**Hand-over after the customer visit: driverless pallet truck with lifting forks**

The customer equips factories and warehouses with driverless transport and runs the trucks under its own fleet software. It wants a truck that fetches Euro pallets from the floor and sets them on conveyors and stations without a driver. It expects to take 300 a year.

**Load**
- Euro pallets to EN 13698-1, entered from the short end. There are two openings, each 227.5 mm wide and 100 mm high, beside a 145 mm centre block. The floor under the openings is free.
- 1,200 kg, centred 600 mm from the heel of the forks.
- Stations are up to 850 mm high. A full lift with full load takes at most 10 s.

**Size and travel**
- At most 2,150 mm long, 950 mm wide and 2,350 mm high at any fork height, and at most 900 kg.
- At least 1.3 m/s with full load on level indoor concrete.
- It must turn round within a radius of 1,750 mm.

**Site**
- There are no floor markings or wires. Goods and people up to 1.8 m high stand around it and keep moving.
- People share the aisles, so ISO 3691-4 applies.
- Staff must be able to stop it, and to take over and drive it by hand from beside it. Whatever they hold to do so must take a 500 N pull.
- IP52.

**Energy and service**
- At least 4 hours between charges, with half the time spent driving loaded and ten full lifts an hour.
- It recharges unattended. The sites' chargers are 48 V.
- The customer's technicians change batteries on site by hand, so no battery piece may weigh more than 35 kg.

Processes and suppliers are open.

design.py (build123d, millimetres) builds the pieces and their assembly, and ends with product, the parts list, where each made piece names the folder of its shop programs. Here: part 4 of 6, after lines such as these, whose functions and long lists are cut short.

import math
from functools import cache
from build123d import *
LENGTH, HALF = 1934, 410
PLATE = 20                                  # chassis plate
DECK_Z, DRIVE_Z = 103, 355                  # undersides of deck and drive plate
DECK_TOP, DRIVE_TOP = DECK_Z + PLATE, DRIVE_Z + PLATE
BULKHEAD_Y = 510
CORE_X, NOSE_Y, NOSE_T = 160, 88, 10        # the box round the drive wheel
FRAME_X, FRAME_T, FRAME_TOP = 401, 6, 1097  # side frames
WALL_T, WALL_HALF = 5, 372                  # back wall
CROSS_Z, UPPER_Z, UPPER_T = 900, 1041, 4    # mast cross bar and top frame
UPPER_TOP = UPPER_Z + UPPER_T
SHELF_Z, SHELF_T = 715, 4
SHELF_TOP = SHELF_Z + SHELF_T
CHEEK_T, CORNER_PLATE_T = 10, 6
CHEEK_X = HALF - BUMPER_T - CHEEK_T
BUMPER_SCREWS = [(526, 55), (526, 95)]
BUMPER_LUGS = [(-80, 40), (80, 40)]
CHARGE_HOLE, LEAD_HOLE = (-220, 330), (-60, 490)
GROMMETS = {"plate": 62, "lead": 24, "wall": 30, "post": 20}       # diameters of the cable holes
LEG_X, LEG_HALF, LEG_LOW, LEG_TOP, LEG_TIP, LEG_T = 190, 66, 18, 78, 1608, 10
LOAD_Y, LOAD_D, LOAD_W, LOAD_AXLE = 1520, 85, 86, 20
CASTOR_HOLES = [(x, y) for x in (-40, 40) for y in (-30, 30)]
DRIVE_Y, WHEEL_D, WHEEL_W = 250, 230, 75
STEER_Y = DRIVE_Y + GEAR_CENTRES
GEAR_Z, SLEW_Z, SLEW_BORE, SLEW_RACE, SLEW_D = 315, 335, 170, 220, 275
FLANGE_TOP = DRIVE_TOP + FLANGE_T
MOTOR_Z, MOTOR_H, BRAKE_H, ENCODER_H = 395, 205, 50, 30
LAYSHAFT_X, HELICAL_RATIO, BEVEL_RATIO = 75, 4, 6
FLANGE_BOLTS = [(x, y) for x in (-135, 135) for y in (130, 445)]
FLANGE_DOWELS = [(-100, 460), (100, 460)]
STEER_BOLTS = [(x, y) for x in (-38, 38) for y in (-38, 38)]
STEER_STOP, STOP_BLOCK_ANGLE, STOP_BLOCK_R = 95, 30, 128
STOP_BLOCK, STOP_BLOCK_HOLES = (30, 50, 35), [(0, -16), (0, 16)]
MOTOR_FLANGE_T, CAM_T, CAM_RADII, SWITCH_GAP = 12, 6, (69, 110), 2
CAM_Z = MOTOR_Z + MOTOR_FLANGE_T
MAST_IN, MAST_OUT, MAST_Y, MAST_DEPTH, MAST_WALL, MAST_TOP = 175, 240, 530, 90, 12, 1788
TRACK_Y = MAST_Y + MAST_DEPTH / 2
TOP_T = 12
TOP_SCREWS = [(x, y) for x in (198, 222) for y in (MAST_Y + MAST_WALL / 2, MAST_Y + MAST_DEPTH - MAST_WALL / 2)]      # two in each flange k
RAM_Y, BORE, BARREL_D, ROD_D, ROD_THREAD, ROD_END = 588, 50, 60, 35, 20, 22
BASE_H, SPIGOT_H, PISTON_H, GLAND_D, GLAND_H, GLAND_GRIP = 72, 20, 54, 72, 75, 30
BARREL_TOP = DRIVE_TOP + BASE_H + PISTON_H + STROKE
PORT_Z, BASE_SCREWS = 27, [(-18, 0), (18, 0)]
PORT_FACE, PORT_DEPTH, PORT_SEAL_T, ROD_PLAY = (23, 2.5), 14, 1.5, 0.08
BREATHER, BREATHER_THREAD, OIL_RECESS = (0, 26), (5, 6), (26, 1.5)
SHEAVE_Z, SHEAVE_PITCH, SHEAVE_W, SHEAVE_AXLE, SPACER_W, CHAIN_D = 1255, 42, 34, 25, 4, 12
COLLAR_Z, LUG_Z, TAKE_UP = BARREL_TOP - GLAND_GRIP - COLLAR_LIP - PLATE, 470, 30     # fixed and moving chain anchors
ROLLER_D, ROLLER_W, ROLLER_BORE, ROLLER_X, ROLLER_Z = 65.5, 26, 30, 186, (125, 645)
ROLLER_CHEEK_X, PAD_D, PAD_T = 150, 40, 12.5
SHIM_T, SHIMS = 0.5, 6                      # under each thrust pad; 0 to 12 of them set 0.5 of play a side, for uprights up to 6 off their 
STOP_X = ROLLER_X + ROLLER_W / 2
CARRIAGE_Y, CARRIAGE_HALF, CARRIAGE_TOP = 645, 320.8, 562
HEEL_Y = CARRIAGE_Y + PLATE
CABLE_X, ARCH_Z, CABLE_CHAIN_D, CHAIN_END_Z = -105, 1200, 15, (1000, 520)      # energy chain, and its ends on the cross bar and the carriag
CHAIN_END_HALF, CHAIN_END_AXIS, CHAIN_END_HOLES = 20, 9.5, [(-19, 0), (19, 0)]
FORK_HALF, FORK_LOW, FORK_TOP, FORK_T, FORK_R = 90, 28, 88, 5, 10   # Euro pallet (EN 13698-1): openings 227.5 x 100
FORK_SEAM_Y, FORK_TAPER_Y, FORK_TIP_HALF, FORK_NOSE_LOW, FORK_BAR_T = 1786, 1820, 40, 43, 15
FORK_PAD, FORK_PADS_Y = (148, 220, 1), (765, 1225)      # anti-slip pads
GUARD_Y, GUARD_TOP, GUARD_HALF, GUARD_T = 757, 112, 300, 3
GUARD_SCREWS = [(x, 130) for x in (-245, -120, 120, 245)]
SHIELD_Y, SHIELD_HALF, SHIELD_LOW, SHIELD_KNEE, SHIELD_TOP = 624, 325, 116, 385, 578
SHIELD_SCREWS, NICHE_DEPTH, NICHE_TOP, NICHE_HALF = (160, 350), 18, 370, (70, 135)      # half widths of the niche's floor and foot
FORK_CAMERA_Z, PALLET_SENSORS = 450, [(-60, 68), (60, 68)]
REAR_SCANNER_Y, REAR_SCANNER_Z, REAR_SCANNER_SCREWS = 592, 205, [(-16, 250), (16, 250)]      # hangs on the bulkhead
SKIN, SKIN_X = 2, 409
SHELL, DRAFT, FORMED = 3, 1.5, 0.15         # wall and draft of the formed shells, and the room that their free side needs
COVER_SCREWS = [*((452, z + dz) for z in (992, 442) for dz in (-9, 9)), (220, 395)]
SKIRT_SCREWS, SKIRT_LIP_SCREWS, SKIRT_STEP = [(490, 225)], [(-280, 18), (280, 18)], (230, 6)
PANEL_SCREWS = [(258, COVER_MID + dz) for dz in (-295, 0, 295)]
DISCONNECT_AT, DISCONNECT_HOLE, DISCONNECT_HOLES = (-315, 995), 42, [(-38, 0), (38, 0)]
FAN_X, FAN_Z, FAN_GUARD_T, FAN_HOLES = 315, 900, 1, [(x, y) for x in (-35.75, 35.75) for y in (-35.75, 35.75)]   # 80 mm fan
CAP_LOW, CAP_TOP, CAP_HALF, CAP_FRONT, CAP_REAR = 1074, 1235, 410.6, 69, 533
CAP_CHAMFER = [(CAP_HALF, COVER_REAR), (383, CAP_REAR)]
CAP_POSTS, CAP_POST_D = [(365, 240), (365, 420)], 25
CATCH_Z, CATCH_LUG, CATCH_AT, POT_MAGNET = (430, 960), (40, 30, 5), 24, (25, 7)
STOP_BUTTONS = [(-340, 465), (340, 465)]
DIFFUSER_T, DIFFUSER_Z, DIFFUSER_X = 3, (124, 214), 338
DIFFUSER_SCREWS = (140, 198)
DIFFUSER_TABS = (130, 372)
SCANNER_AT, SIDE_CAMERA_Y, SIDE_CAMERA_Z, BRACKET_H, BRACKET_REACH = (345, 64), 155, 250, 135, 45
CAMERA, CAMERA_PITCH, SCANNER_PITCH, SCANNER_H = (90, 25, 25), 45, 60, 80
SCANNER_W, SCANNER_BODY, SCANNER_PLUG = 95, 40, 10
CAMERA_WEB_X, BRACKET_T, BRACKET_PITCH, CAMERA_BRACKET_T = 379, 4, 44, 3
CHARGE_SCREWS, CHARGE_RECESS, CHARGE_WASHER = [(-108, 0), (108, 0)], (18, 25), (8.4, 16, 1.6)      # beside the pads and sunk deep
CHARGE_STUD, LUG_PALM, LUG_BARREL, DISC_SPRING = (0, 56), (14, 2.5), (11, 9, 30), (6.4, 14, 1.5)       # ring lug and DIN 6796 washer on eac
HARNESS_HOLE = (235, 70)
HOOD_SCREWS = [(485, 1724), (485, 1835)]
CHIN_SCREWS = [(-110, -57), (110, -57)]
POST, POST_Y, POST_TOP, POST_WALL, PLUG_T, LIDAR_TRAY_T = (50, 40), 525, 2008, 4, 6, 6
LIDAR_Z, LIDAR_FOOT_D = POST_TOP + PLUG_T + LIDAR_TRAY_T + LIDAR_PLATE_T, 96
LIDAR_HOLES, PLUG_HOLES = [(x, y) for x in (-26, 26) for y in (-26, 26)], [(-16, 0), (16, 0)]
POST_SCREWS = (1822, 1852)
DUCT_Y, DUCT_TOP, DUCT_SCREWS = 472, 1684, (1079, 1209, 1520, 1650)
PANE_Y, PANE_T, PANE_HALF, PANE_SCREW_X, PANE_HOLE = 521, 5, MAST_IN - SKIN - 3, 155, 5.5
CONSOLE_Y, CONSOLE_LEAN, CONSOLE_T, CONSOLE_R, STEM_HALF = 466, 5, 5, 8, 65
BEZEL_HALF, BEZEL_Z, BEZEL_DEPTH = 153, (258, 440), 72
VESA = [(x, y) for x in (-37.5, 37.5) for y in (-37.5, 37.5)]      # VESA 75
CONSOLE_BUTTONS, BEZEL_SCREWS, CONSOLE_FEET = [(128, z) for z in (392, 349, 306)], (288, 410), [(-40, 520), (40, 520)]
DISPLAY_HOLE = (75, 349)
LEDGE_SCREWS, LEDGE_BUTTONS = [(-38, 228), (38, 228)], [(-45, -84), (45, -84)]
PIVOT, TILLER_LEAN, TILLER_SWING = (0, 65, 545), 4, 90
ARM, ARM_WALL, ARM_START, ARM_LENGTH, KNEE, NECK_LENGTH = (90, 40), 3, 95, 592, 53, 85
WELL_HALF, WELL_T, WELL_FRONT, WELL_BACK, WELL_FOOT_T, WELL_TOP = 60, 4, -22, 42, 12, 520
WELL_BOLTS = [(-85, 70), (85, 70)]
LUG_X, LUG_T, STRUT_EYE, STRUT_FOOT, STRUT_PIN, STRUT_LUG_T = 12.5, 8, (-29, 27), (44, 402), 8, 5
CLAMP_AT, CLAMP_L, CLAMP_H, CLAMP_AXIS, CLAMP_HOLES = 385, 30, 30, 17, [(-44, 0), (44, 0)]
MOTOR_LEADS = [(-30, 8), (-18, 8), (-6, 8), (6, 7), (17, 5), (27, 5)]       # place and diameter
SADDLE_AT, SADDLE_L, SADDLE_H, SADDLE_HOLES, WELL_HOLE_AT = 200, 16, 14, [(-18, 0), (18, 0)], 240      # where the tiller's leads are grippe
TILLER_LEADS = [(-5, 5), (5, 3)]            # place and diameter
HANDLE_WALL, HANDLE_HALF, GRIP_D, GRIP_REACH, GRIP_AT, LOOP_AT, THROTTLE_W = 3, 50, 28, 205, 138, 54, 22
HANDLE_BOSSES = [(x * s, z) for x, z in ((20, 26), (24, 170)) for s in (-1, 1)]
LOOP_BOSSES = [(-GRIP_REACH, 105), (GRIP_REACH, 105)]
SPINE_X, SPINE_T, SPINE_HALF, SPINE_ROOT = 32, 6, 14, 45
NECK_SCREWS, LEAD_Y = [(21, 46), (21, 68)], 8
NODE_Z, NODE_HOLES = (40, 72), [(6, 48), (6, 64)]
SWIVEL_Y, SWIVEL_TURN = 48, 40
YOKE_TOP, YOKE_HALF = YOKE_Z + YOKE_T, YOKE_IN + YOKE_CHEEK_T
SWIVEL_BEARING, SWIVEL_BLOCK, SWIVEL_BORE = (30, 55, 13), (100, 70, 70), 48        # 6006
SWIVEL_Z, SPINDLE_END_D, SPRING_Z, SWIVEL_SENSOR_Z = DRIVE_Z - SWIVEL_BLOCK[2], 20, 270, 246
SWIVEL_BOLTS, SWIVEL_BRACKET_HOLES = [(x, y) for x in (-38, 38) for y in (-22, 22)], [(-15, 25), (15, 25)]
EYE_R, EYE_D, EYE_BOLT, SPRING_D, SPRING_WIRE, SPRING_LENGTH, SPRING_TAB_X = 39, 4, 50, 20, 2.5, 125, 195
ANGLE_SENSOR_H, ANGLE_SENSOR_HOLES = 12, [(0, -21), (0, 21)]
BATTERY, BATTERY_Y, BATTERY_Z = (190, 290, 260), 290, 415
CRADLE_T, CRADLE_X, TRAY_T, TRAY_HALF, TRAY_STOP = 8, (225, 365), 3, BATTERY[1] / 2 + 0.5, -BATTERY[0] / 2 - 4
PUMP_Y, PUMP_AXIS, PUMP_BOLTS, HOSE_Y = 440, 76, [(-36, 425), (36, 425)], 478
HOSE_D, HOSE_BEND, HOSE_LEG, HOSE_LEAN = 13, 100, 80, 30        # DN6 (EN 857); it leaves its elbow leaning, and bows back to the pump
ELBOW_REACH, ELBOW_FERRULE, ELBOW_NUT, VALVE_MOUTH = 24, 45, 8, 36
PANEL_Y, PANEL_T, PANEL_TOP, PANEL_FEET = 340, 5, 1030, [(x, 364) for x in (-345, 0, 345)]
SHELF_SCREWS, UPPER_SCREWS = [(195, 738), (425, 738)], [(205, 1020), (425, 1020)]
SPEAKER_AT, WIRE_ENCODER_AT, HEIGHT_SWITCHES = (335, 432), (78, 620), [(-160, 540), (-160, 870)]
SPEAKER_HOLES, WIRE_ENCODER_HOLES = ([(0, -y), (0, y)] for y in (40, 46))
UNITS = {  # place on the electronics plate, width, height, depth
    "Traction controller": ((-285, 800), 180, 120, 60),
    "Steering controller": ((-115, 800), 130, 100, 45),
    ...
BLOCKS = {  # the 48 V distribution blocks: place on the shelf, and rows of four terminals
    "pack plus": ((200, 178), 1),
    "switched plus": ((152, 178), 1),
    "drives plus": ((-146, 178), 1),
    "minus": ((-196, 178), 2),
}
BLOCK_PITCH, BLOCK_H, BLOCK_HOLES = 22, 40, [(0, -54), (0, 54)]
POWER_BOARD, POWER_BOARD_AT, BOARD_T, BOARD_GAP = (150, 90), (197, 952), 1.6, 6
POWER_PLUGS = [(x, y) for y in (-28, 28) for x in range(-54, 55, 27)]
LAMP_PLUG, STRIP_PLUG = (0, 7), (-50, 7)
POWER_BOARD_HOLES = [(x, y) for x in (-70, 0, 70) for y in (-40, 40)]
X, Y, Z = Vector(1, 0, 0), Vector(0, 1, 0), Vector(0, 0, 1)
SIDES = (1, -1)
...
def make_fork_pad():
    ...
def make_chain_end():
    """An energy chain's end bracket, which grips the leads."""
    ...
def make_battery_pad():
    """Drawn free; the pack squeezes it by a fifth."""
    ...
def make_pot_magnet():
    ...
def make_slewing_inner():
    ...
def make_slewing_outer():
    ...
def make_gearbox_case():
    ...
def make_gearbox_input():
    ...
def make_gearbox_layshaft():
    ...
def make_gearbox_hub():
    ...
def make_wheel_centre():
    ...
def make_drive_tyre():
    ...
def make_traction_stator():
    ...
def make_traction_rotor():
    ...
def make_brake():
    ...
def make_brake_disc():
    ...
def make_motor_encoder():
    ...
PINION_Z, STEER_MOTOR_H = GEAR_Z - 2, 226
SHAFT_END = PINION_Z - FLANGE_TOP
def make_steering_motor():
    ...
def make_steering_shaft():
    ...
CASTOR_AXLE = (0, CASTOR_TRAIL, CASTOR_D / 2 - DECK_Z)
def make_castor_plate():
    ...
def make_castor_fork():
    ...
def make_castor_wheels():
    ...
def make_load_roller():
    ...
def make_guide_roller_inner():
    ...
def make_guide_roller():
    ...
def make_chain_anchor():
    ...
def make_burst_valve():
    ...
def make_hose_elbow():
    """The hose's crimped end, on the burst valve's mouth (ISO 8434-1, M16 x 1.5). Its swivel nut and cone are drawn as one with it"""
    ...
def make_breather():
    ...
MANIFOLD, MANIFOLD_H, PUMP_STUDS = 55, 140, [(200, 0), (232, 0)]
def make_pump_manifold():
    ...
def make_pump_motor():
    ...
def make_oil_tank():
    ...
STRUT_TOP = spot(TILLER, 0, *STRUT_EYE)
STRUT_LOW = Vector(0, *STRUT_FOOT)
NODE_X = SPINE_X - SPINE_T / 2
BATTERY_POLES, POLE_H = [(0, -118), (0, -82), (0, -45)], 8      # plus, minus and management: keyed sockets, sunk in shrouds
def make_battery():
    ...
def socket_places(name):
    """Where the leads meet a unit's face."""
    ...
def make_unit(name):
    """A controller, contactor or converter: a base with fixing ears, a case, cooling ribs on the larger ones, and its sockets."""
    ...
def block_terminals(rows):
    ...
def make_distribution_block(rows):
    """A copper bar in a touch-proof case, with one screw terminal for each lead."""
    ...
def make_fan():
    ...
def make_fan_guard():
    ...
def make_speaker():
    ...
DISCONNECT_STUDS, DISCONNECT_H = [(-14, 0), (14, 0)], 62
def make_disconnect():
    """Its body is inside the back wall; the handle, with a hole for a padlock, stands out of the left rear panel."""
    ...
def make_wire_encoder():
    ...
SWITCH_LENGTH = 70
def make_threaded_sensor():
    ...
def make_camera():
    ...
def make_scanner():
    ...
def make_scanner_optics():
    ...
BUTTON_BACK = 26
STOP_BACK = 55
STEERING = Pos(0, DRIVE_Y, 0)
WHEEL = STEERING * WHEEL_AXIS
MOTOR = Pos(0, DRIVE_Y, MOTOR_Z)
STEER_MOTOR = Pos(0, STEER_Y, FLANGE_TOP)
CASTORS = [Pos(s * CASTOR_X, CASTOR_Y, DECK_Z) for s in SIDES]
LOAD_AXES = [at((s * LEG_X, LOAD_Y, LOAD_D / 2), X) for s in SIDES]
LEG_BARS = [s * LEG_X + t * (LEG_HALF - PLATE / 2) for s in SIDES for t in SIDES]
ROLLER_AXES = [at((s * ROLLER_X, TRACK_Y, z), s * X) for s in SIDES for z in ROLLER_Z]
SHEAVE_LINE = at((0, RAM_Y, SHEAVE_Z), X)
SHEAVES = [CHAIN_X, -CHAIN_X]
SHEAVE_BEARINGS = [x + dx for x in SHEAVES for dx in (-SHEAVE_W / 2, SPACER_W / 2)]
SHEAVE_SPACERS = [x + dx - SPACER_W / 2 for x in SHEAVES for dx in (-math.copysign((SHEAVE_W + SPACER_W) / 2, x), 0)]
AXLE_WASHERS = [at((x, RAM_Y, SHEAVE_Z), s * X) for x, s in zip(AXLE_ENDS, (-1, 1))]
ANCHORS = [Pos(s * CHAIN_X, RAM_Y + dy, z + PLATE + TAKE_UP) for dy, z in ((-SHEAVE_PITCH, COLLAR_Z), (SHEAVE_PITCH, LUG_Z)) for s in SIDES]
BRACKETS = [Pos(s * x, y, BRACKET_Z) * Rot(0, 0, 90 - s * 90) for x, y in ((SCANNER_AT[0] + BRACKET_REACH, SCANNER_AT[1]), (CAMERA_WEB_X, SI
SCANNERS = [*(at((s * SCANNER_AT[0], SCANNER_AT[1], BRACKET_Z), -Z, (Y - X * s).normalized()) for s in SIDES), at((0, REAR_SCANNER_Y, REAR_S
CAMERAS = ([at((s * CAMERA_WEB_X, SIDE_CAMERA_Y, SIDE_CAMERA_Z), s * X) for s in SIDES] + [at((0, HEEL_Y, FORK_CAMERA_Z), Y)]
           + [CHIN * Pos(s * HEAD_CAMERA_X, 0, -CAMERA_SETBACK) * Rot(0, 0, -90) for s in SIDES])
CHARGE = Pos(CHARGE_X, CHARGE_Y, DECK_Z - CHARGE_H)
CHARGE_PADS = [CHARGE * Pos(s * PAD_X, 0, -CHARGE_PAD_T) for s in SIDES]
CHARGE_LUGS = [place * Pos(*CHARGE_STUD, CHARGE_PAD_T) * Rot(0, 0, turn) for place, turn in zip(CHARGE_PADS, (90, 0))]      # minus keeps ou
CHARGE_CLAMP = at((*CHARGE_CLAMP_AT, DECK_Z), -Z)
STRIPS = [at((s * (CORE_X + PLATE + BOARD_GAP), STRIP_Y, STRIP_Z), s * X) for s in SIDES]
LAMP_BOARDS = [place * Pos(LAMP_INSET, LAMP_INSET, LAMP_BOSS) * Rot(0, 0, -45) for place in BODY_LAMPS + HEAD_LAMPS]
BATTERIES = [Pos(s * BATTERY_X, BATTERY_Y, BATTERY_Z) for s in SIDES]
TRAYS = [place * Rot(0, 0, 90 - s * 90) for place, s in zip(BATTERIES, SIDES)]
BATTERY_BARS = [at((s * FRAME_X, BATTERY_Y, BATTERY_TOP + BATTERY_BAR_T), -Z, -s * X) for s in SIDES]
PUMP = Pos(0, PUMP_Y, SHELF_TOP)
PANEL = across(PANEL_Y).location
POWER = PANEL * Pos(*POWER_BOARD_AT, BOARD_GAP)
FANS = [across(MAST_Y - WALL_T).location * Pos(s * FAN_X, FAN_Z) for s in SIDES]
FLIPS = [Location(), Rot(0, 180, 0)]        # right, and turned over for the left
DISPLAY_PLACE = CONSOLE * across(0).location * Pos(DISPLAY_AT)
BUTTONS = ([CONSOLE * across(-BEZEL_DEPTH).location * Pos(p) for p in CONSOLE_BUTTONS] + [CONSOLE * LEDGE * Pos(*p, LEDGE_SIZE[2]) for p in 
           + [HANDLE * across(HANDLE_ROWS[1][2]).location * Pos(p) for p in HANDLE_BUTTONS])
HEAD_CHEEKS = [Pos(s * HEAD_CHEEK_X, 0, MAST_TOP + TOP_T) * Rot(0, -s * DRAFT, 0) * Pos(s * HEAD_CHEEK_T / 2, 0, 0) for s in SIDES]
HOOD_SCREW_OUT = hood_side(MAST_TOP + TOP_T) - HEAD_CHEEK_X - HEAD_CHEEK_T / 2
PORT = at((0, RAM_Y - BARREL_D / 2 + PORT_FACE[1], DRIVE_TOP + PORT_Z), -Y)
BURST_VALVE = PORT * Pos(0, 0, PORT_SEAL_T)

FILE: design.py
HOSE_ELBOW = BURST_VALVE * Pos(0, 0, VALVE_MOUTH) * Rot(0, 0, -HOSE_LEAN)
STOPS = [Pos(*p, CAP_TOP) for p in STOP_BUTTONS]
WIRE_ENCODER = at((WIRE_ENCODER_AT[0], MAST_Y, WIRE_ENCODER_AT[1]), Y, -X)
DISCONNECT = across(MAST_Y - WALL_T).location * Pos(DISCONNECT_AT)
CHAIN_ENDS = [at((CABLE_X, MAST_Y, CHAIN_END_Z[0]), Y), at((CABLE_X, CARRIAGE_Y, CHAIN_END_Z[1]), -Y)]
CLAMP = TILLER * at((0, WELL_BACK + WELL_T, CLAMP_AT), Y)
SADDLE = TILLER * at((0, WELL_BACK, SADDLE_AT), -Y)
PAD_SHIMS = [place * Pos(0, 0, ROLLER_W + k * SHIM_T) for place in ROLLER_AXES for k in range(SHIMS)]
THRUST_PADS = [place * Pos(0, 0, ROLLER_W + SHIMS * SHIM_T) for place in ROLLER_AXES]
PISTON = Pos(0, RAM_Y, DRIVE_TOP + BASE_H)
SWIVEL = Pos(0, SWIVEL_Y, 0)
SWIVEL_BEARINGS = [SWIVEL * Pos(0, 0, z) for z in (SWIVEL_Z, DRIVE_Z - SWIVEL_BEARING[2])]
ANGLE_SENSORS = [at(PIVOT, X) * Pos(0, 0, YOKE_HALF), at((0, SWIVEL_Y, SWIVEL_SENSOR_Z), -Z)]       # pitch and swivel
HOOK_SEAT = 0.4         # from an eye's middle to the middle of the wire that pulls in it
SPRING = at((EYE_R + HOOK_SEAT, SWIVEL_Y, SPRING_Z), X, Z)
EYE_BOLTS = [at((EYE_R, SWIVEL_Y, SPRING_Z), X, Z), at((EYE_R + SPRING_LENGTH + 2 * HOOK_SEAT, SWIVEL_Y, SPRING_Z), -X, Z)]
GLAND = Pos(0, RAM_Y, BARREL_TOP - GLAND_GRIP)
STRUT_PINS = [(at(STRUT_LOW, X), 8 + STRUT_LUG_T / 2), (at(STRUT_TOP, X), LUG_X + LUG_T)]      # and half of what each passes through
# Each sensor with an M12 thread: where its tip is, and how far behind the tip its lock nut bears.
SWITCHES = ([(STOP_BLOCKS[0] * at((CAM_RADII[1] + SWITCH_GAP - STOP_BLOCK_R, 0, SWITCH_HEIGHT), -X), STOP_BLOCK_R + STOP_BLOCK[0] / 2 - CAM_RADII[1] - SWITCH_GAP)]
            + [(at((x, TRACK_Y - 31, z), Y), TRACK_Y - 31 - MAST_Y + WALL_T) for x, z in HEIGHT_SWITCHES]
            + [(at((x, GUARD_Y, z), Y), GUARD_T) for x, z in PALLET_SENSORS])


def cover_catch(side, z):
    """A lug's place on the well's side; its z points at the cover, a magnet's height away."""
    x, out = WELL_HALF + WELL_T, Vector(side * FOLD.X, FOLD.Y, FOLD.Z)
    y = (FOLD.dot(CREASE[0] - Vector(x, 0, z)) - SKIN - POT_MAGNET[1]) / FOLD.Y
    return at((side * x, y, z), out, X * side - out * FOLD.X)


def cap_ear(side):
    a, b = (Vector(side * x, y, CAP_LOW) for x, y in CAP_CHAMFER)
    out = ((b - a).cross(Z) * side).normalized()
    up = (Z - out * tan(DRAFT)).normalized()
    normal = (out + Z * tan(DRAFT)).normalized()
    return at((a + b) / 2 + up * (CAP_TOP - CAP_LOW - 10), normal, up.cross(normal))


def on(place, points, z=0):
    """Places on a face, for screws that go down into it."""
    return [place * Pos(x, y, z) for x, y in points]


def beneath(place, points, z=0):
    """Places for screws that go up."""
    return [place * Pos(x, y, z) * Rot(180, 0, 0) for x, y in points]


def flanks(half, points):
    """Places on both sides, for screws that go inward."""
    return [at((s * half, y, z), s * X) for s in SIDES for y, z in points]


WORLD = Location()
CATCHES = [cover_catch(s, z) for s in SIDES for z in CATCH_Z]
BRACKET_TOPS = [(-BRACKET_REACH, s * BRACKET_PITCH / 2) for s in SIDES]
CLINCH_NUTS = [*(p for b in BRACKETS for p in beneath(b, BRACKET_TOPS, BRACKET_H - BRACKET_T)), *beneath(WORLD, PANEL_FEET, SHELF_Z),
               *(p * Rot(180, 0, 0) for p in flanks(FRAME_X - SHELF_T, SHELF_SCREWS) + flanks(FRAME_X - UPPER_T, UPPER_SCREWS))]
# Every screw, stud and plain nut is fitted with medium threadlocker, except those in or on plastic.
SCREWS = {  # standard, thread, length, places
    "Axle set screw": ("ISO4026", 8, 25, [Pos(x, LOAD_Y, (LOAD_D + LOAD_AXLE) / 2 + 25) for x in LEG_BARS]),
    "Castor screw": ("ISO4762", 10, 25, [p for c in CASTORS for p in beneath(c, CASTOR_HOLES, -6)]),
    "Charge block screw": ("ISO4762", 8, 40, beneath(CHARGE, CHARGE_SCREWS, CHARGE_RECESS[1] - CHARGE_WASHER[2])),
    "Charge pad screw": ("ISO10642", 6, 20, [p for c in CHARGE_PADS for p in beneath(c, CHARGE_PAD_HOLES)]),
    "Charge lead screw": ("ISO10642", 6, 20, [p for c in CHARGE_PADS for p in beneath(c, [CHARGE_STUD])]),
    "Charge clamp screw": ("ISO4762", 6, 40, on(CHARGE_CLAMP, [(0, 0)], CLAMP_H)),
    "Bracket screw": ("ISO10642", 6, 30, [p for b in BRACKETS for p in on(b, BRACKET_TOPS, BRACKET_H + PLATE)]),
    "Scanner screw": ("ISO4762", 5, 12, [p for c in SCANNERS for p in beneath(c, both([(SCANNER_PITCH / 2, 0)]), -BRACKET_T)]),
    "Scanner bracket screw": ("ISO4762", 6, 16, [at((x, MAST_Y + BRACKET_T, z), Y) for x, z in REAR_SCANNER_SCREWS]),
    "Camera screw": ("ISO4762", 3, 8, [p for k in (0, 1, 3, 4) for p in beneath(CAMERAS[k], both([(CAMERA_PITCH / 2, 0)]), -BRACKET_T if k < 2 else -CAMERA_BRACKET_T)]),
    "Fork camera screw": ("ISO4762", 3, 25, beneath(CAMERAS[2], both([(CAMERA_PITCH / 2, 0)]), -PLATE)),
    "Board screw": ("ISO4762", 3, 12, [p for b in STRIPS for p in on(b, STRIP_HOLES, BOARD_T)] + on(POWER, POWER_BOARD_HOLES, BOARD_T)),
    "Lamp screw": ("ISO4762", 3, 12, [p for b in LAMP_BOARDS for p in on(b, LAMP_BOARD_HOLES, BOARD_T)]),
    "Diffuser screw": ("ISO7380", 5, 12, [at((s * x, y - DIFFUSER_T, z), -Y) for s in SIDES for x, y in zip(DIFFUSER_TABS, (NOSE_Y, BULKHEAD_Y)) for z in DIFFUSER_SCREWS]),
    "Wheel screw": ("ISO4762", 10, 25, beneath(WHEEL, WHEEL_BOLTS, -2)),
    "Inner ring screw": ("ISO4762", 10, 60, on(STEERING, INNER_BOLTS, SLEW_Z + 25.5)),
    "Outer ring screw": ("ISO4762", 10, 35, on(STEERING, OUTER_BOLTS, FLANGE_TOP)),
    "Motor screw": ("ISO4762", 8, 30, on(STEERING, MOTOR_BOLTS[:2], CAM_Z) + on(STEERING, MOTOR_BOLTS[2:], CAM_Z + CAM_T)),
    "Stop block screw": ("ISO4762", 8, 45, [p for b in STOP_BLOCKS for p in on(b, STOP_BLOCK_HOLES, STOP_BLOCK[2])]),
    "Brake screw": ("ISO4762", 6, 60, on(MOTOR, BRAKE_BOLTS, MOTOR_H + BRAKE_H)),
    "Encoder screw": ("ISO4762", 4, 10, on(MOTOR, ENCODER_BOLTS, MOTOR_H + BRAKE_H + 2)),
    "Pinion screw": ("ISO4762", 8, 20, beneath(STEER_MOTOR, [(0, 0)], SHAFT_END - END_WASHER_T)),
    "Steering motor screw": ("ISO4762", 8, 25, on(STEER_MOTOR, STEER_BOLTS, 12)),
    "Flange screw": ("ISO4762", 12, 30, on(WORLD, FLANGE_BOLTS, FLANGE_TOP)),
    "Cylinder screw": ("ISO4762", 8, 30, beneath(Pos(0, RAM_Y, DRIVE_Z), BASE_SCREWS)),
    "Crosshead set screw": ("ISO4026", 8, 12, [Pos(0, RAM_Y, SHEAVE_Z + SHEAVE_AXLE / 2 + 12)]),
    "Sheave screw": ("ISO4762", 8, 20, [w * Pos(0, 0, END_WASHER_T) for w in AXLE_WASHERS]),
    "Pad screw": ("ISO7380", 8, 20, [place * Pos(0, 0, PAD_SEAT) for place in THRUST_PADS]),
    "Guard screw": ("ISO7380", 6, 16, [at((x, HEEL_Y + GUARD_T, z), Y) for x, z in GUARD_SCREWS]),
    "Chain end screw": ("ISO7380", 5, 12, [p for c in CHAIN_ENDS for p in on(c, CHAIN_END_HOLES, 3)]),
    "Carriage cover screw": ("ISO7380", 5, 12, flanks(SHIELD_HALF - (CARRIAGE_Y + PLATE / 2 - SHIELD_Y) * tan(DRAFT) + FORMED, [(CARRIAGE_Y + PLATE / 2, z) for z in SHIELD_SCREWS])),
    "Wire encoder screw": ("ISO4762", 5, 10, on(WIRE_ENCODER, WIRE_ENCODER_HOLES, 4)),
    "Stop screw": ("ISO10642", 8, 25, on(WORLD, both([(STOP_X, TRACK_Y)]), MAST_TOP + TOP_T)),
    "Top plate screw": ("ISO10642", 6, 25, on(WORLD, both(TOP_SCREWS), MAST_TOP + TOP_T)),
    "Battery bar screw": ("ISO10642", 6, 12, flanks(FRAME_X + FRAME_T, BATTERY_SCREWS)),
    "Disconnect screw": ("ISO4762", 5, 8, on(DISCONNECT, DISCONNECT_HOLES, 4)),
    "Pump screw": ("ISO4762", 10, 20, beneath(WORLD, PUMP_BOLTS, SHELF_Z)),
    "Unit screw": ("ISO4762", 4, 8, [p for name, (place, *_) in UNITS.items() for p in on(PANEL * Pos(place), unit_holes(name), 3)]),
    "Plate screw": ("ISO4762", 6, 16, on(WORLD, PANEL_FEET, SHELF_TOP + PANEL_T)),
    "Speaker screw": ("ISO4762", 4, 8, on(Pos(SPEAKER_AT), SPEAKER_HOLES, SHELF_TOP + 3)),
    "Block screw": ("ISO4762", 4, 8, on(WORLD, BLOCK_SCREWS, SHELF_TOP + 3)),
    "Fan screw": ("ISO4762", 4, 30, [p for f in FANS for p in on(f, FAN_HOLES, 25 + FAN_GUARD_T)]),
    "Well screw": ("ISO4762", 10, 30, on(WORLD, WELL_BOLTS, DRIVE_TOP + WELL_FOOT_T)),
    "Swivel block screw": ("ISO10642", 8, 35, on(SWIVEL, SWIVEL_BOLTS, DRIVE_TOP)),
    "Swivel bracket screw": ("ISO4762", 6, 16, [at((-SWIVEL_BLOCK[0] / 2 - BRACKET_T, SWIVEL_Y + y, SWIVEL_Z + z), -X) for y, z in SWIVEL_BRACKET_HOLES]),
    "Angle sensor screw": ("ISO4762", 4, 8, [p for place in ANGLE_SENSORS for p in on(place, ANGLE_SENSOR_HOLES, 3)]),
    "Node screw": ("ISO4762", 4, 12, on(HANDLE * along(NODE_X + SPINE_T).location, NODE_HOLES)),
    "Shelf screw": ("ISO10642", 6, 16, flanks(FRAME_X + FRAME_T, SHELF_SCREWS)),
    "Top frame screw": ("ISO10642", 6, 16, flanks(FRAME_X + FRAME_T, UPPER_SCREWS)),
    "Duct screw": ("ISO7380", 5, 12, [at((s * (MAST_IN - 2 * SKIN), TOP_SCREWS[0][1], z), -s * X) for s in SIDES for z in DUCT_SCREWS]),
    "Pane screw": ("ISO7380", 4, 8, on(across(PANE_Y).location, PANE_SCREWS)),
    "Cap screw": ("ISO4762", 6, 20, beneath(WORLD, both(CAP_POSTS), UPPER_Z)),
    "Cover screw": ("ISO7380", 5, 8, flanks(SKIN_X, COVER_SCREWS)),
    "Skirt screw": ("ISO7380", 5, 8, flanks(SKIN_X, SKIRT_SCREWS) + on(WORLD, SKIRT_LIP_SCREWS, DRIVE_TOP + SKIN)),
    "Panel screw": ("ISO7380", 5, 8, [at((x, MAST_Y + SKIN, z), Y) for x, z in both(PANEL_SCREWS)]),
    "Bumper screw": ("ISO10642", 6, 12, flanks(HALF, BUMPER_SCREWS)),
    "Bumper lug screw": ("ISO10642", 8, 30, on(WORLD, BUMPER_LUGS, DECK_TOP)),
    "Clamp screw": ("ISO4762", 6, 35, on(CLAMP, CLAMP_HOLES, CLAMP_H)),
    "Saddle screw": ("ISO7380", 4, 20, on(SADDLE, SADDLE_HOLES, SADDLE_H)),
    "Display screw": ("ISO7380", 4, 10, beneath(DISPLAY_PLACE, VESA, -CONSOLE_T)),
    "Bezel screw": ("ISO7380", 4, 8, [CONSOLE * p for p in flanks(BEZEL_HALF - (12 + CONSOLE_T) * tan(DRAFT) + FORMED, [(-16, z) for z in BEZEL_SCREWS])]),
    "Ledge screw": ("ISO4762", 4, 12, beneath(CONSOLE * across(CONSOLE_T).location, LEDGE_SCREWS)),
    "Console screw": ("ISO4762", 8, 20, on(WORLD, CONSOLE_FEET, UPPER_TOP + CONSOLE_T)),
    "Handle screw": ("TAPPING", 4.2, 13, beneath(HANDLE * across(HANDLE_WALL).location, HANDLE_BOSSES + LOOP_BOSSES)),
    "Camera bracket screw": ("ISO4762", 4, 8, on(across(POST_Y - POST[1] / 2 - CAMERA_BRACKET_T).location, [(0, z) for z in POST_SCREWS])),
    "Hood screw": ("ISO7380", 5, 16, [cheek * at((s * HOOD_SCREW_OUT, y, z - MAST_TOP - TOP_T), s * X) for cheek, s in zip(HEAD_CHEEKS, SIDES) for y, z in HOOD_SCREWS]),
    "Chin screw": ("ISO7380", 4, 10, on(CHIN, CHIN_SCREWS, FORMED)),
    "Neck screw": ("ISO7380", 4, 10, on(NECK * across(-ARM[1] / 2).location, NECK_SCREWS)),
    "Arm screw": ("ISO7380", 4, 10, on(TILLER * across(-ARM[1] / 2).location, ARM_SCREWS)),
    "Lidar plate screw": ("ISO10642", 6, 30, on(Pos(0, POST_Y, LIDAR_Z), PLUG_HOLES)),
    "Lidar screw": ("ISO4762", 4, 30, beneath(Pos(0, POST_Y, POST_TOP + PLUG_T), LIDAR_HOLES)),
}


def screws(name):
    *size, places = SCREWS[name]
    return [place * make_screw(*size) for place in places]


# ======== Wiring
# A terminal is a place whose z points the way its lead leaves.

def socket(name, k):
    place, _, _, depth = UNITS[name]
    return PANEL * Pos(place) * Pos(*socket_places(name)[k], depth)


def plug(k):
    return POWER * Pos(*POWER_PLUGS[k], BOARD_T)


def bus(name, k):
    place, rows = BLOCKS[name]
    return Pos(*place, SHELF_TOP) * Pos(*block_terminals(rows)[k], BLOCK_H)


def safety(k):
    return socket("Safety controller", k)


def computer(k):
    return socket("Computer", k)


def corners(start, way, end):
    """A lead leaves its terminal straight, goes to each coordinate of its way in turn (slantwise to those that commas join), and then square to the other terminal's axis."""
    a, b = Plane(start), Plane(end)
    first, *moves = [{"xyz".index(word[0]): int(word[1:]) for word in move.split(",")} for move in way.split()]
    (k, value), = first.items()
    points = [a.origin, a.origin + a.z_dir * ((value - tuple(a.origin)[k]) / tuple(a.z_dir)[k])]
    for move in moves:
        points.append(Vector([move.get(axis, v) for axis, v in enumerate(points[-1])]))
    last = b.origin + b.z_dir * (points[-1] - b.origin).dot(b.z_dir)
    return [*points, last, b.origin] if (last - points[-1]).length > 1 else [*points, b.origin]


def bent(body, d, points, radius=0):
    """The ends of a lead's straight runs, with a bend at each corner: of this radius, or a little over three diameters."""
    ways = [(b - a).normalized() for a, b in zip(points, points[1:])]
    ends = [(points[0], ways[0])]
    for p, before, after in zip(points[1:], ways, ways[1:]):
        reach = (radius or 3.2 * d) * tan(before.get_angle(after) / 2)
        ends += [(p - before * reach, before), (p + after * reach, after)]
    return [[body, list(p), list(way)] for p, way in [*ends, (points[-1], ways[-1])]]


PLUS, MINUS, BATTERY_DATA = ([b * Pos(*pole, BATTERY[2] + POLE_H) for b in BATTERIES] for pole in BATTERY_POLES)
DISCONNECT_POLES = on(DISCONNECT, DISCONNECT_STUDS, DISCONNECT_H)
PUMP_POLES = [PUMP * Pos(*p, PUMP_AXIS + 80) for p in PUMP_STUDS]
VALVE_PLUG, PRESSURE_PLUG = (PUMP * Pos(x, 0, MANIFOLD_H + 55) for x in (-26, 28))
LUG_ENDS = [place * at((LUG_BARREL[2], 0, LUG_BARREL[0] / 2 + 0.5), X) for place in CHARGE_LUGS]
SCANNER_PLUGS = [place * at((SCANNER_W / 2 + SCANNER_PLUG, 0, SCANNER_BODY / 2), X) for place in SCANNERS]
CAMERA_PLUGS = [place * at((CAMERA[0] / 2, 0, CAMERA[2] / 2), X) for place in CAMERAS]
SWITCH_PLUGS = [place * at((0, 0, -SWITCH_LENGTH), -Z) for place, _ in SWITCHES]
BUTTON_PLUGS = [place * at((0, 0, -BUTTON_BACK), -Z) for place in BUTTONS]
STOP_PLUGS = [place * at((0, 0, -STOP_BACK), -Z) for place in STOPS]
LAMP_PLUGS = [place * Pos(*LAMP_PLUG, BOARD_T) for place in LAMP_BOARDS]
STRIP_PLUGS = [place * Pos(*STRIP_PLUG, BOARD_T) for place in STRIPS]
FAN_PLUGS = [place * at((0, 40, 12), Y) for place in FANS]
STEERING_PLUGS = on(STEER_MOTOR, [(-8, 0), (12, 0)], STEER_MOTOR_H)
ANTENNA_PLUG = CONSOLE * at((0, ANTENNA_Y + 4, BEZEL_Z[1] - 9), Y)
ROOF_PLUG = ROOF_ANTENNA * at((0, 0, -10), -Z)
PITCH_PLUG, SWIVEL_PLUG = ANGLE_SENSORS[0] * at((0, 15, 9.5), Y), ANGLE_SENSORS[1] * at((-15, 0, 7), -X)
CLAMP_EXITS = [CLAMP * at((x, -CLAMP_L / 2, CLAMP_AXIS), -Y) for x, _ in MOTOR_LEADS]
CHAIN_LANES = (-5, 0, 5)
FIXED_END, MOVING_END = ([at(spot(place, x, 0, CHAIN_END_AXIS) - Z * CHAIN_END_HALF, -Z) for x in CHAIN_LANES] for place in CHAIN_ENDS)
WELL_EXITS = [TILLER * at((x, WELL_BACK + 12, WELL_HOLE_AT), Y) for x, _ in TILLER_LEADS]
DISPLAY_PLUGS = [CONSOLE * at((DISPLAY_HOLE[0] + dx, 0, DISPLAY_HOLE[1]), Y) for dx in (7, -7)]
RED, DARK, GREY, ORANGE, GREEN, YELLOW = (f"{colour} rubber" for colour in ("red", "black", "grey", "orange", "green", "yellow"))

FRAME_WIRES = [  # diameter, colour, from, way, to
    # 48 V, single cores of 20 and 6 mm2; they branch only at the distribution blocks, and each terminal takes one
    (8, RED, PLUS[0], "z786 x236,y160", bus("pack plus", 1)),
    (8, RED, PLUS[1], "z726 x-180,y272 z798 x200", bus("pack plus", 0)),
    (8, RED, bus("pack plus", 3), "z786 x110,y272", socket("Fuse box", 4)),
    (8, RED, socket("Fuse box", 0), "y272 x-82 y220 x-210,z876 y372", DISCONNECT_POLES[0]),
    (8, RED, DISCONNECT_POLES[1], "y374 x182,z870 y182", bus("switched plus", 0)),
    (8, RED, bus("switched plus", 2), "z786 x78,y242", socket("Main contactor", 2)),
    (8, RED, socket("Main contactor", 0), "y242 x-64,z786", bus("drives plus", 2)),
    (8, RED, bus("drives plus", 1), "z792 y220", socket("Traction controller", 4)),
    (8, RED, bus("drives plus", 0), "z826 x-44,y224", socket("Pump contactor", 0)),
    (8, RED, socket("Pump contactor", 2), "y242 x200,z866 y356 z918", PUMP_POLES[0]),
    (8, DARK, PUMP_POLES[1], "z918 y354 x-132 z866 y167 x-185,z818", bus("minus", 5)),
    (8, DARK, socket("Traction controller", 0), "y189 z812", bus("minus", 2)),
    (8, DARK, MINUS[0], "z844 x-185", bus("minus", 4)),
    (8, DARK, MINUS[1], "z714 y148,z786 x-236", bus("minus", 1)),
    (8, RED, LUG_ENDS[0], "y165 y240,z86 y298 x-208,y345 z236 y80 x224 z746 y236", socket("Charge contactor", 2)),
    (8, RED, socket("Charge contactor", 0), "y220 x152,z792", bus("switched plus", 1)),
    (8, DARK, LUG_ENDS[1], "x-219 y165 y240,z86 y322 z310 y84 z786", bus("minus", 0)),
    (5, RED, bus("drives plus", 3), "z780 x-54,y282", socket("Fuse box", 5)),
    (5, RED, socket("Fuse box", 1), "y276 x36 z708 x-24 z764", socket("Steering controller", 2)),
    (5, DARK, bus("minus", 7), "z784 y248", socket("Steering controller", 0)),
    (5, RED, bus("switched plus", 3), "z776 x86 y244,z766", socket("Fuse box", 9)),
    (5, RED, socket("Fuse box", 3), "y274 x126,z724", socket("Converter", 0)),
    (5, DARK, socket("Converter", 1), "y272 x220,z806 x-185", bus("minus", 6)),
    # The key line: out to the power button and back, then from three terminals of the fuse box to the converter and the drives
    (4, RED, socket("Fuse box", 7), "y264 x48 z1068 x80 y476 z1240 x45", BUTTON_PLUGS[4]),
    (3, RED, socket("Fuse box", 8), "y274 x54,z790", socket("Converter", 4)),
    (3, RED, socket("Fuse box", 6), "y280", socket("Steering controller", 5)),
    (3, RED, socket("Fuse box", 2), "y288 x-18,z756 x-251,z732 y268", socket("Traction controller", 3)),
    # Steering motor with its encoder, and the 24 V feeds
    (10, ORANGE, socket("Steering controller", 1), "y260 z696 y421", STEERING_PLUGS[0]),
    (6, DARK, socket("Converter", 5), "y272 z884 x324 z924", plug(4)),
    (6, DARK, socket("Converter", 6), "y228 z940 x-112 z899", computer(6)),
    (6, DARK, socket("Converter", 2), "y220 z898", safety(9)),
    (5, DARK, socket("Converter", 7), "y276 x388 z906", socket("Ethernet switch", 1)),
    # Data
    (7, GREEN, socket("Ethernet switch", 3), "y246 x304 z1080 x192 y432 z1028 y512 z1764 x36,y498", at((0, POST_Y, LIDAR_Z), -Z)),
    (6, GREEN, socket("Ethernet switch", 2), "y276 z972 y236 x-92 z925", computer(13)),
    (6, GREEN, socket("Ethernet switch", 0), "y252 z864 x276 z924", safety(19)),
    (5, GREEN, computer(3), "y204 z788 x-332 z754", socket("Traction controller", 2)),
    (5, GREEN, socket("Traction controller", 5), "y262 x-334,z790", socket("Steering controller", 3)),
    (6, DARK, computer(12), "y248 z1056 x-100 y507 x20 z1280 x68", DISPLAY_PLUGS[1]),
    (3, DARK, computer(11), "y244 z1064 x-92 y516 x0 z1473", ANTENNA_PLUG),
    (3, DARK, ROOF_PLUG, "z1855 y492 x210 z1760 y512 z1036 y224 x-354", computer(7)),
    (5, DARK, computer(5), "y136 z764 x236 y92 z250 y220", CAMERA_PLUGS[0]),
    (5, DARK, computer(0), "y92 z388 x-244 z340 y220 x-392", CAMERA_PLUGS[1]),
    (5, DARK, computer(10), "y248 z1036 y464 x-188 z1000 y520 z1696 y484", CAMERA_PLUGS[3]),
    (5, DARK, computer(8), "y248 z1036 y516 x-220 z1704 y480", CAMERA_PLUGS[4]),
    (4, GREY, computer(4), "y256 z868 x-170,y350 x252,z733", at((SPEAKER_AT[0] - 32, SPEAKER_AT[1], SHELF_TOP + 14), -X)),
    (4, GREY, computer(2), "y212 z852 x300", BATTERY_DATA[0]),
    (4, GREY, computer(1), "y245 z872 x-272 z844", BATTERY_DATA[1]),
    # Safety inputs
    (6, YELLOW, safety(8), "y140 x244 y92 z200", SCANNER_PLUGS[0]),
    (6, YELLOW, safety(0), "y88 x-228 z200", SCANNER_PLUGS[1]),
    (6, YELLOW, safety(3), "y254 x-100,z710 x-56,y490 z185", SCANNER_PLUGS[2]),
    (5, YELLOW, safety(28), "y252 z1100 x-340", STOP_PLUGS[0]),
    (5, YELLOW, safety(20), "y248 z1048 y465", STOP_PLUGS[1]),
    (5, GREY, safety(27), "y244 x82 z1060 y504 x48 z1262 x82", DISPLAY_PLUGS[0]),
    (4, GREY, safety(23), "y260 z1064 x-76 y472 z1240 y400", BUTTON_PLUGS[3]),
    (5, GREY, safety(17), "y256 x78,z838 y308 z516", WIRE_ENCODER * at((0, -30, 30), -Y)),
    (5, GREY, safety(14), "y256 x12,z786 y368,z634", STEERING_PLUGS[1]),
    (4, GREY, safety(18), "y248 x84 z712 x176 y352", SWITCH_PLUGS[0]),
    (4, GREY, safety(10), "y252 x-148 z880 x-120 z540", SWITCH_PLUGS[1]),
    (4, GREY, safety(11), "y188 x-160", SWITCH_PLUGS[2]),
    (4, GREY, safety(12), "y170 x-92 z660 x-192 y48,z508 x-224", SWIVEL_PLUG),
    (4, GREY, safety(26), "y256 z1036 x-12 y440", PRESSURE_PLUG),
    # Safety outputs, each switched on both poles and read back
    (5, YELLOW, safety(1), "y240 z772 x-276 z720 x-319", socket("Traction controller", 1)),
    (5, YELLOW, safety(2), "y252 z864 x-115", socket("Steering controller", 4)),
    (5, YELLOW, safety(5), "y252", socket("Main contactor", 1)),
    (5, YELLOW, safety(7), "y232 z856 x125", socket("Pump contactor", 1)),
    (5, YELLOW, safety(6), "y232 z812 x125", socket("Charge contactor", 1)),
    (4, YELLOW, safety(25), "y252 z1036 x-56 y440", VALVE_PLUG),
    # Lamps, strips and fans: eight cores bring the power board's 24 V to seven signal outputs, and these back to its switches
    (6, GREY, safety(29), "y252 z1020 x143", plug(5)),
    (4, DARK, plug(0), "y270 z888 x-232,y94 z348", STRIP_PLUGS[1]),
    (4, DARK, plug(1), "y264 z756 y88 z384 x224 z348 y280", STRIP_PLUGS[0]),
    (4, DARK, plug(2), "y316 z972 x88 z1036 y472 x-315 z960", FAN_PLUGS[1]),
    (4, DARK, plug(3), "y316 z876 y348 x315 z956", FAN_PLUGS[0]),
    (4, DARK, plug(6), "y232 x-68 z1068 y121", LAMP_PLUGS[1]),
    (4, DARK, plug(7), "y316 z1036 x96 y504 x-197 z1784 y476 z1824", LAMP_PLUGS[3]),
    (4, DARK, plug(8), "y196 z1068 y121", LAMP_PLUGS[0]),
    (4, DARK, plug(9), "y316 z1036 x224 y524 z1784 x197 y496 z1824", LAMP_PLUGS[2]),
]

# The fixed stretches of the leads that pass a joint
MOTOR_WIRES = [  # three phases of 20 mm2; thermistor and the encoder's first channel; the brake's coil; the encoder's second channel
    (8, ORANGE, CLAMP_EXITS[0], "z968 x-217", socket("Traction controller", 9)),
    (8, ORANGE, CLAMP_EXITS[1], "z980 x-251", socket("Traction controller", 8)),
    (8, ORANGE, CLAMP_EXITS[2], "z992 x-285", socket("Traction controller", 7)),
    (7, GREY, CLAMP_EXITS[3], "z1004 x-319", socket("Traction controller", 6)),
    (5, YELLOW, CLAMP_EXITS[4], "z958 x-45,y236", safety(13)),
    (5, GREY, CLAMP_EXITS[5], "z956 y202", safety(16)),
]
TILLER_WIRES = [  # the head's node, and the pitch sensor
    (5, DARK, WELL_EXITS[0], "y153 x-78 y236,z898", safety(4)),
    (3, GREY, WELL_EXITS[1], "y147 x72 y204,z924", safety(15)),
]
CHAIN_WIRES = [  # left pallet sensor, camera, right pallet sensor
    (4, GREY, safety(21), "y256 z980 x-152 z876 y460 x-110", FIXED_END[0]),
    (4.8, DARK, computer(9), "y196 x-148 z872 y356 x-105", FIXED_END[1]),
    (4, GREY, safety(22), "y256 x-92 z876 x-128 y348 x-100", FIXED_END[2]),
]
CARRIAGE_WIRES = [
    (4, GREY, MOVING_END[0], "z304 y668 x-60", SWITCH_PLUGS[3]),
    (4.8, DARK, MOVING_END[1], "z344 y678 x64", CAMERA_PLUGS[2]),
    (4, GREY, MOVING_END[2], "z312 y668 x60", SWITCH_PLUGS[4]),
]


if __name__ == "__main__":
    assembly = Compound(children=[
        Pos(0, 0, DECK_Z) * make_deck(),  # Deck-1
        Pos(0, 0, DRIVE_Z) * make_drive_plate(),  # Drive plate-1
        Pos(0, BULKHEAD_Y, 0) * make_bulkhead(),  # Bulkhead-1
        Pos(CORE_X, 0, 0) * make_right_core_wall(),  # Right core wall-1
        Pos(-CORE_X, 0, 0) * make_left_core_wall(),  # Left core wall-1
        Pos(0, NOSE_Y, 0) * make_nose_plate(),  # Nose plate-1
        *[Pos(s * (CHEEK_X + CHEEK_T / 2), 0, 0) * make_corner_cheek() for s in SIDES],  # Corner cheek
        make_right_corner_plate(),  # Right corner plate-1
        make_left_corner_plate(),  # Left corner plate-1
        Pos(FRAME_X, 0, 0) * make_right_side_frame(),  # Right side frame-1
        Pos(-FRAME_X, 0, 0) * make_left_side_frame(),  # Left side frame-1
        Pos(0, MAST_Y - WALL_T, 0) * make_back_wall(),  # Back wall-1
        Pos(0, BULKHEAD_Y, 0) * make_cross_bar(),  # Cross bar-1
        make_right_mast(),  # Right mast-1
        make_left_mast(),  # Left mast-1
        *[Pos(s * (MAST_IN + MAST_OUT) / 2, MAST_Y + MAST_DEPTH, LEG_TOP) * make_mast_foot() for s in SIDES],  # Mast foot
        Pos(0, 0, DRIVE_Z) * make_cylinder_foot(),  # Cylinder foot-1
        *[Pos(s * 42, 0, 0) * make_foot_gusset() for s in SIDES],  # Foot gusset
        Pos(0, 0, COLLAR_Z) * make_cylinder_collar(),  # Cylinder collar-1
        *[Pos(x, 0, 0) * make_leg_bar() for x in LEG_BARS],  # Leg bar
        *[Pos(s * LEG_X, 0, z) * make_leg_plate() for z in (LEG_LOW, LEG_TOP - LEG_T) for s in SIDES],  # Leg plate
        *[Pos(s * LEG_X, 0, (LEG_LOW + LEG_TOP - LEG_T) / 2) * make_leg_nose() for s in SIDES],  # Leg nose
        *[Pos(s * x, BATTERY_Y, DRIVE_TOP) * make_battery_cradle() for s in SIDES for x in CRADLE_X],  # Battery cradle
        *[place * make_battery_tray() for place in TRAYS],  # Battery tray
        *[place * Pos(TRAY_STOP, 0, 0) * make_battery_pad() for place in TRAYS],  # Battery pad
        *[Pos(p) * make_grommet(GROMMETS["plate"], PLATE) for p in [(*CHARGE_HOLE, DECK_Z), *both([(*HARNESS_HOLE, DRIVE_Z)])]],  # Plate grommet
        *[at((x, MAST_Y, z), -Y) * make_grommet(GROMMETS["wall"], WALL_T) for x, z in WALL_CABLE_HOLES],  # Wall grommet
        *[place * make_grommet(GROMMETS["lead"], PLATE) for place in (Pos(*LEAD_HOLE, DRIVE_Z), at((0, BULKHEAD_Y, REAR_SCANNER_Z - SCANNER_BODY / 2), Y))],  # Lead grommet
        TILLER * at((0, WELL_BACK, WELL_HOLE_AT), Y) * make_grommet(GROMMETS["wall"], WELL_T),  # Well grommet-1
        CLAMP * make_cable_clamp(),  # Cable clamp-1
        SADDLE * make_saddle_clamp(),  # Saddle clamp-1
        CHARGE_CLAMP * make_charge_clamp(),  # Charge clamp-1
        *[place * make_chain_end() for place in CHAIN_ENDS],  # Chain end
        *[place * make_clinch_nut() for place in CLINCH_NUTS],  # Clinch nut
        *[place * make_load_axle() for place in LOAD_AXES],  # Load axle
        *[place * make_load_roller() for place in LOAD_AXES],  # Load roller
        *[place * flip * Pos(0, 0, LOAD_W / 2 - 14) * make_ring(LOAD_AXLE, 28.6, 14) for place in LOAD_AXES for flip in FLIPS],  # Load bearing inner
        *[place * flip * Pos(0, 0, LOAD_W / 2 - 14) * make_ring(28.7, 47, 14, 0.3) for place in LOAD_AXES for flip in FLIPS],  # Load bearing outer
        *[place * flip * Pos(0, 0, LOAD_W / 2) * make_load_spacer() for place in LOAD_AXES for flip in FLIPS],  # Load spacer
        *[place * make_castor_plate() for place in CASTORS],  # Castor plate
        *[place * make_castor_fork() for place in CASTORS],  # Castor fork
        *[place * at(CASTOR_AXLE, X) * make_castor_wheels() for place in CASTORS],  # Castor wheels
        CHARGE * make_charge_block(),  # Charge block-1
        *[place * make_charge_pad() for place in CHARGE_PADS],  # Charge pad
        *[place * make_cable_lug() for place in CHARGE_LUGS],  # Charge lug
        *[place * Pos(0, 0, LUG_PALM[1]) * make_ring(*DISC_SPRING) for place in CHARGE_LUGS],  # Lug washer
        *[place * Pos(0, 0, LUG_PALM[1] + DISC_SPRING[2]) * make_nut(6, 10, 5.2) for place in CHARGE_LUGS],  # Lug nut
        *[place * make_sensor_bracket() for place in BRACKETS],  # Sensor bracket
        make_scanner_bracket(),  # Scanner bracket-1
        *[place * make_scanner() for place in SCANNERS],  # Scanner
        *[place * make_scanner_optics() for place in SCANNERS],  # Scanner optics
        *[place * make_camera() for place in CAMERAS],  # Camera
        *[place * make_strip_board() for place in STRIPS],  # Strip board
        *[place * Pos(0, 0, -BOARD_T - BOARD_GAP) * make_ring(3.2, 6, BOARD_GAP) for place in SCREWS["Board screw"][3]],  # Board spacer
        *[Pos(0, 0, sum(DIFFUSER_Z) / 2) * flip * make_diffuser() for flip in FLIPS],  # Diffuser
        STEERING * make_gearbox_case(),  # Gearbox case-1
        STEERING * make_gearbox_input(),  # Gearbox input-1
        Pos(LAYSHAFT_X, DRIVE_Y, 0) * make_gearbox_layshaft(),  # Gearbox layshaft-1
        WHEEL * make_gearbox_hub(),  # Gearbox hub-1
        WHEEL * make_wheel_centre(),  # Wheel centre-1
        WHEEL * make_drive_tyre(),  # Drive tyre-1
        Pos(0, DRIVE_Y, GEAR_Z) * make_ring_gear(),  # Ring gear-1
        Pos(0, DRIVE_Y, SLEW_Z) * make_slewing_inner(),  # Slewing inner ring-1
        Pos(0, DRIVE_Y, SLEW_Z) * make_slewing_outer(),  # Slewing outer ring-1
        Pos(0, 0, DRIVE_TOP) * make_drive_flange(),  # Drive flange-1
        *[place * make_stop_block() for place in STOP_BLOCKS],  # Stop block
        Pos(0, DRIVE_Y, CAM_Z) * make_steering_cam(),  # Steering cam-1
        *[Pos(*p, DRIVE_TOP - 18) * make_ring(0, 8.01, 30, 0.6) for p in FLANGE_DOWELS],  # Flange dowel
        MOTOR * make_traction_stator(),  # Traction stator-1
        MOTOR * make_traction_rotor(),  # Traction rotor-1
        MOTOR * Pos(0, 0, MOTOR_H) * make_brake(),  # Brake-1
        MOTOR * Pos(0, 0, MOTOR_H) * make_brake_disc(),  # Brake disc-1
        MOTOR * Pos(0, 0, MOTOR_H + BRAKE_H) * make_motor_encoder(),  # Motor encoder-1
        STEER_MOTOR * make_steering_motor(),  # Steering motor-1
        STEER_MOTOR * make_steering_shaft(),  # Steering shaft-1
        Pos(0, STEER_Y, PINION_Z) * make_steering_pinion(),  # Steering pinion-1
        *[place * make_end_washer() for place in [*AXLE_WASHERS, at((0, STEER_Y, PINION_Z), -Z)]],  # End washer
        Pos(0, RAM_Y, DRIVE_TOP) * make_cylinder_base(),  # Cylinder base-1
        Pos(0, RAM_Y, BARREL_TOP - BARREL_LENGTH) * make_barrel(),  # Barrel-1
        at((0, RAM_Y, COLLAR_Z + BUSH_LENGTH), -Z) * make_collar_bush(),  # Collar bush-1
        GLAND * make_gland(),  # Gland-1
        GLAND * Pos(0, 0, WIPER_GROOVE[1]) * make_rod_wiper(),  # Rod wiper-1
        GLAND * Pos(0, 0, ROD_GUIDE_GROOVE[1] + 0.1) * make_ring(ROD_D, ROD_GUIDE_GROOVE[0], 14.8),  # Rod guide ring-1
        GLAND * Pos(*BREATHER, GLAND_H) * make_breather(),  # Breather-1
        PISTON * make_piston(),  # Piston-1
        *[PISTON * Pos(0, 0, z + 0.1) * make_ring(d, BORE - 0.06, 9.5) for d, z, _ in PISTON_GUIDE_GROOVES],  # Piston guide ring
        PISTON * Pos(0, 0, (sum(SEAL_GROOVE[1:]) - U_RING_H) / 2) * make_piston_seal(),  # Piston seal-1
        Pos(0, RAM_Y, ROD_Z) * make_piston_rod(),  # Piston rod-1
        Pos(0, RAM_Y, SHEAVE_Z) * make_crosshead(),  # Crosshead-1
        SHEAVE_LINE * make_sheave_axle(),  # Sheave axle-1
        *[SHEAVE_LINE * Pos(0, 0, x) * make_sheave() for x in SHEAVES],  # Sheave
        *[SHEAVE_LINE * Pos(0, 0, x) * make_ring(SHEAVE_AXLE, 33.6, 15) for x in SHEAVE_BEARINGS],  # Sheave bearing inner
        *[SHEAVE_LINE * Pos(0, 0, x) * make_ring(33.7, SHEAVE_SEAT, 15, 0.3) for x in SHEAVE_BEARINGS],  # Sheave bearing outer
        *[SHEAVE_LINE * Pos(0, 0, x) * make_sheave_spacer() for x in SHEAVE_SPACERS],  # Sheave spacer
        BURST_VALVE * make_burst_valve(),  # Burst valve-1
        PORT * make_ring(14, 22, PORT_SEAL_T),  # Port seal-1
        HOSE_ELBOW * make_hose_elbow(),  # Hose elbow-1
        *[place * make_chain_anchor() for place in ANCHORS],  # Chain anchor
        *[place * Pos(0, 0, -TAKE_UP - PLATE - 10.8) * make_nut(12, 18, 10.8) for place in ANCHORS],  # Anchor nut
        *[place * Pos(0, 0, -TAKE_UP) * make_nut(12, 18, 6) for place in ANCHORS],  # Anchor lock nut
        WIRE_ENCODER * make_wire_encoder(),  # Wire encoder-1
        *[place * make_threaded_sensor() for place, _ in SWITCHES[:3]],  # Proximity switch
        *[place * make_threaded_sensor() for place, _ in SWITCHES[3:]],  # Pallet sensor
        *[place * Pos(0, 0, -back - 6) * make_nut(12, 18, 6) for place, back in SWITCHES],  # Switch nut
        Pos(0, CARRIAGE_Y, 0) * make_carriage_plate(),  # Carriage plate-1
        *[Pos(s * (ROLLER_CHEEK_X + PLATE / 2), 0, 0) * make_roller_cheek() for s in SIDES],  # Roller cheek
        *[Pos(s * LEG_X + t * (FORK_HALF - PLATE / 2), CARRIAGE_Y, 0) * make_carriage_rib() for s in SIDES for t in SIDES],  # Carriage rib
        *[place * Pos(0, 0, ROLLER_CHEEK_X + PLATE - ROLLER_X) * make_roller_stub() for place in ROLLER_AXES],  # Roller stub
        *[place * make_guide_roller_inner() for place in ROLLER_AXES],  # Guide roller inner
        *[place * make_guide_roller() for place in ROLLER_AXES],  # Guide roller
        *[place * make_pad_shim() for place in PAD_SHIMS],  # Pad shim
        *[place * make_thrust_pad() for place in THRUST_PADS],  # Thrust pad
        *[place * Pos(0, 0, -TAKE_UP - PLATE) * make_chain_lug() for place in ANCHORS[2:]],  # Chain lug
        *[Pos(s * LEG_X, 0, 0) * make_fork() for s in SIDES],  # Fork
        *[Pos(s * LEG_X, 0, 0) * make_fork_nose() for s in SIDES],  # Fork nose
        *[Pos(s * LEG_X + t * (FORK_HALF - FORK_T - FORK_BAR_T / 2), 0, 0) * make_fork_bar() for s in SIDES for t in SIDES],  # Fork bar
        *[Pos(s * LEG_X, HEEL_Y, FORK_TOP) * make_heel_plate() for s in SIDES],  # Heel plate
        *[Pos(s * LEG_X, y, FORK_TOP) * make_fork_pad() for s in SIDES for y in FORK_PADS_Y],  # Fork pad
        make_heel_guard(),  # Heel guard-1
        make_carriage_cover(),  # Carriage cover-1
        *[place * make_battery() for place in BATTERIES],  # Battery
        *[place * make_battery_bar() for place in BATTERY_BARS],  # Battery bar
        DISCONNECT * make_disconnect(),  # Disconnect-1
        TILLER * make_tiller_well(),  # Tiller well-1
        *[place * make_cover_lug() for place in CATCHES],  # Cover lug
        *[place * Pos(CATCH_AT, 0, 0) * make_pot_magnet() for place in CATCHES],  # Pot magnet
        Pos(0, 0, DRIVE_TOP) * make_well_foot(),  # Well foot-1
        Pos(0, 0, SHELF_Z) * make_shelf(),  # Shelf-1
        PUMP * make_pump_manifold(),  # Pump manifold-1
        PUMP * make_pump_motor(),  # Pump motor-1
        PUMP * make_oil_tank(),  # Oil tank-1
        Pos(0, PANEL_Y, 0) * make_electronics_plate(),  # Electronics plate-1
        PANEL * Pos(UNITS["Traction controller"][0]) * make_unit("Traction controller"),  # Traction controller-1
        PANEL * Pos(UNITS["Steering controller"][0]) * make_unit("Steering controller"),  # Steering controller-1
        PANEL * Pos(UNITS["Main contactor"][0]) * make_unit("Main contactor"),  # Main contactor-1
        PANEL * Pos(UNITS["Charge contactor"][0]) * make_unit("Charge contactor"),  # Charge contactor-1
        PANEL * Pos(UNITS["Pump contactor"][0]) * make_unit("Pump contactor"),  # Pump contactor-1
        PANEL * Pos(UNITS["Fuse box"][0]) * make_unit("Fuse box"),  # Fuse box-1
        PANEL * Pos(UNITS["Converter"][0]) * make_unit("Converter"),  # Converter-1
        PANEL * Pos(UNITS["Computer"][0]) * make_unit("Computer"),  # Computer-1
        PANEL * Pos(UNITS["Safety controller"][0]) * make_unit("Safety controller"),  # Safety controller-1
        PANEL * Pos(UNITS["Ethernet switch"][0]) * make_unit("Ethernet switch"),  # Ethernet switch-1
        *[Pos(*place, SHELF_TOP) * make_distribution_block(rows) for place, rows in BLOCKS.values() if rows == 1],  # Plus block
        Pos(*BLOCKS["minus"][0], SHELF_TOP) * make_distribution_block(2),  # Minus block-1
        POWER * make_power_board(),  # Power board-1
        Pos(*SPEAKER_AT, SHELF_TOP) * make_speaker(),  # Speaker-1
        *[place * make_fan() for place in FANS],  # Fan
        *[place * Pos(0, 0, 25) * make_fan_guard() for place in FANS],  # Fan guard
        Pos(0, 0, UPPER_Z) * make_top_frame(),  # Top frame-1
        *[place * make_lamp_lens() for place in BODY_LAMPS + HEAD_LAMPS],  # Lamp lens
        *[place * make_lamp_board() for place in LAMP_BOARDS],  # Lamp board
        make_cap(),  # Cap-1
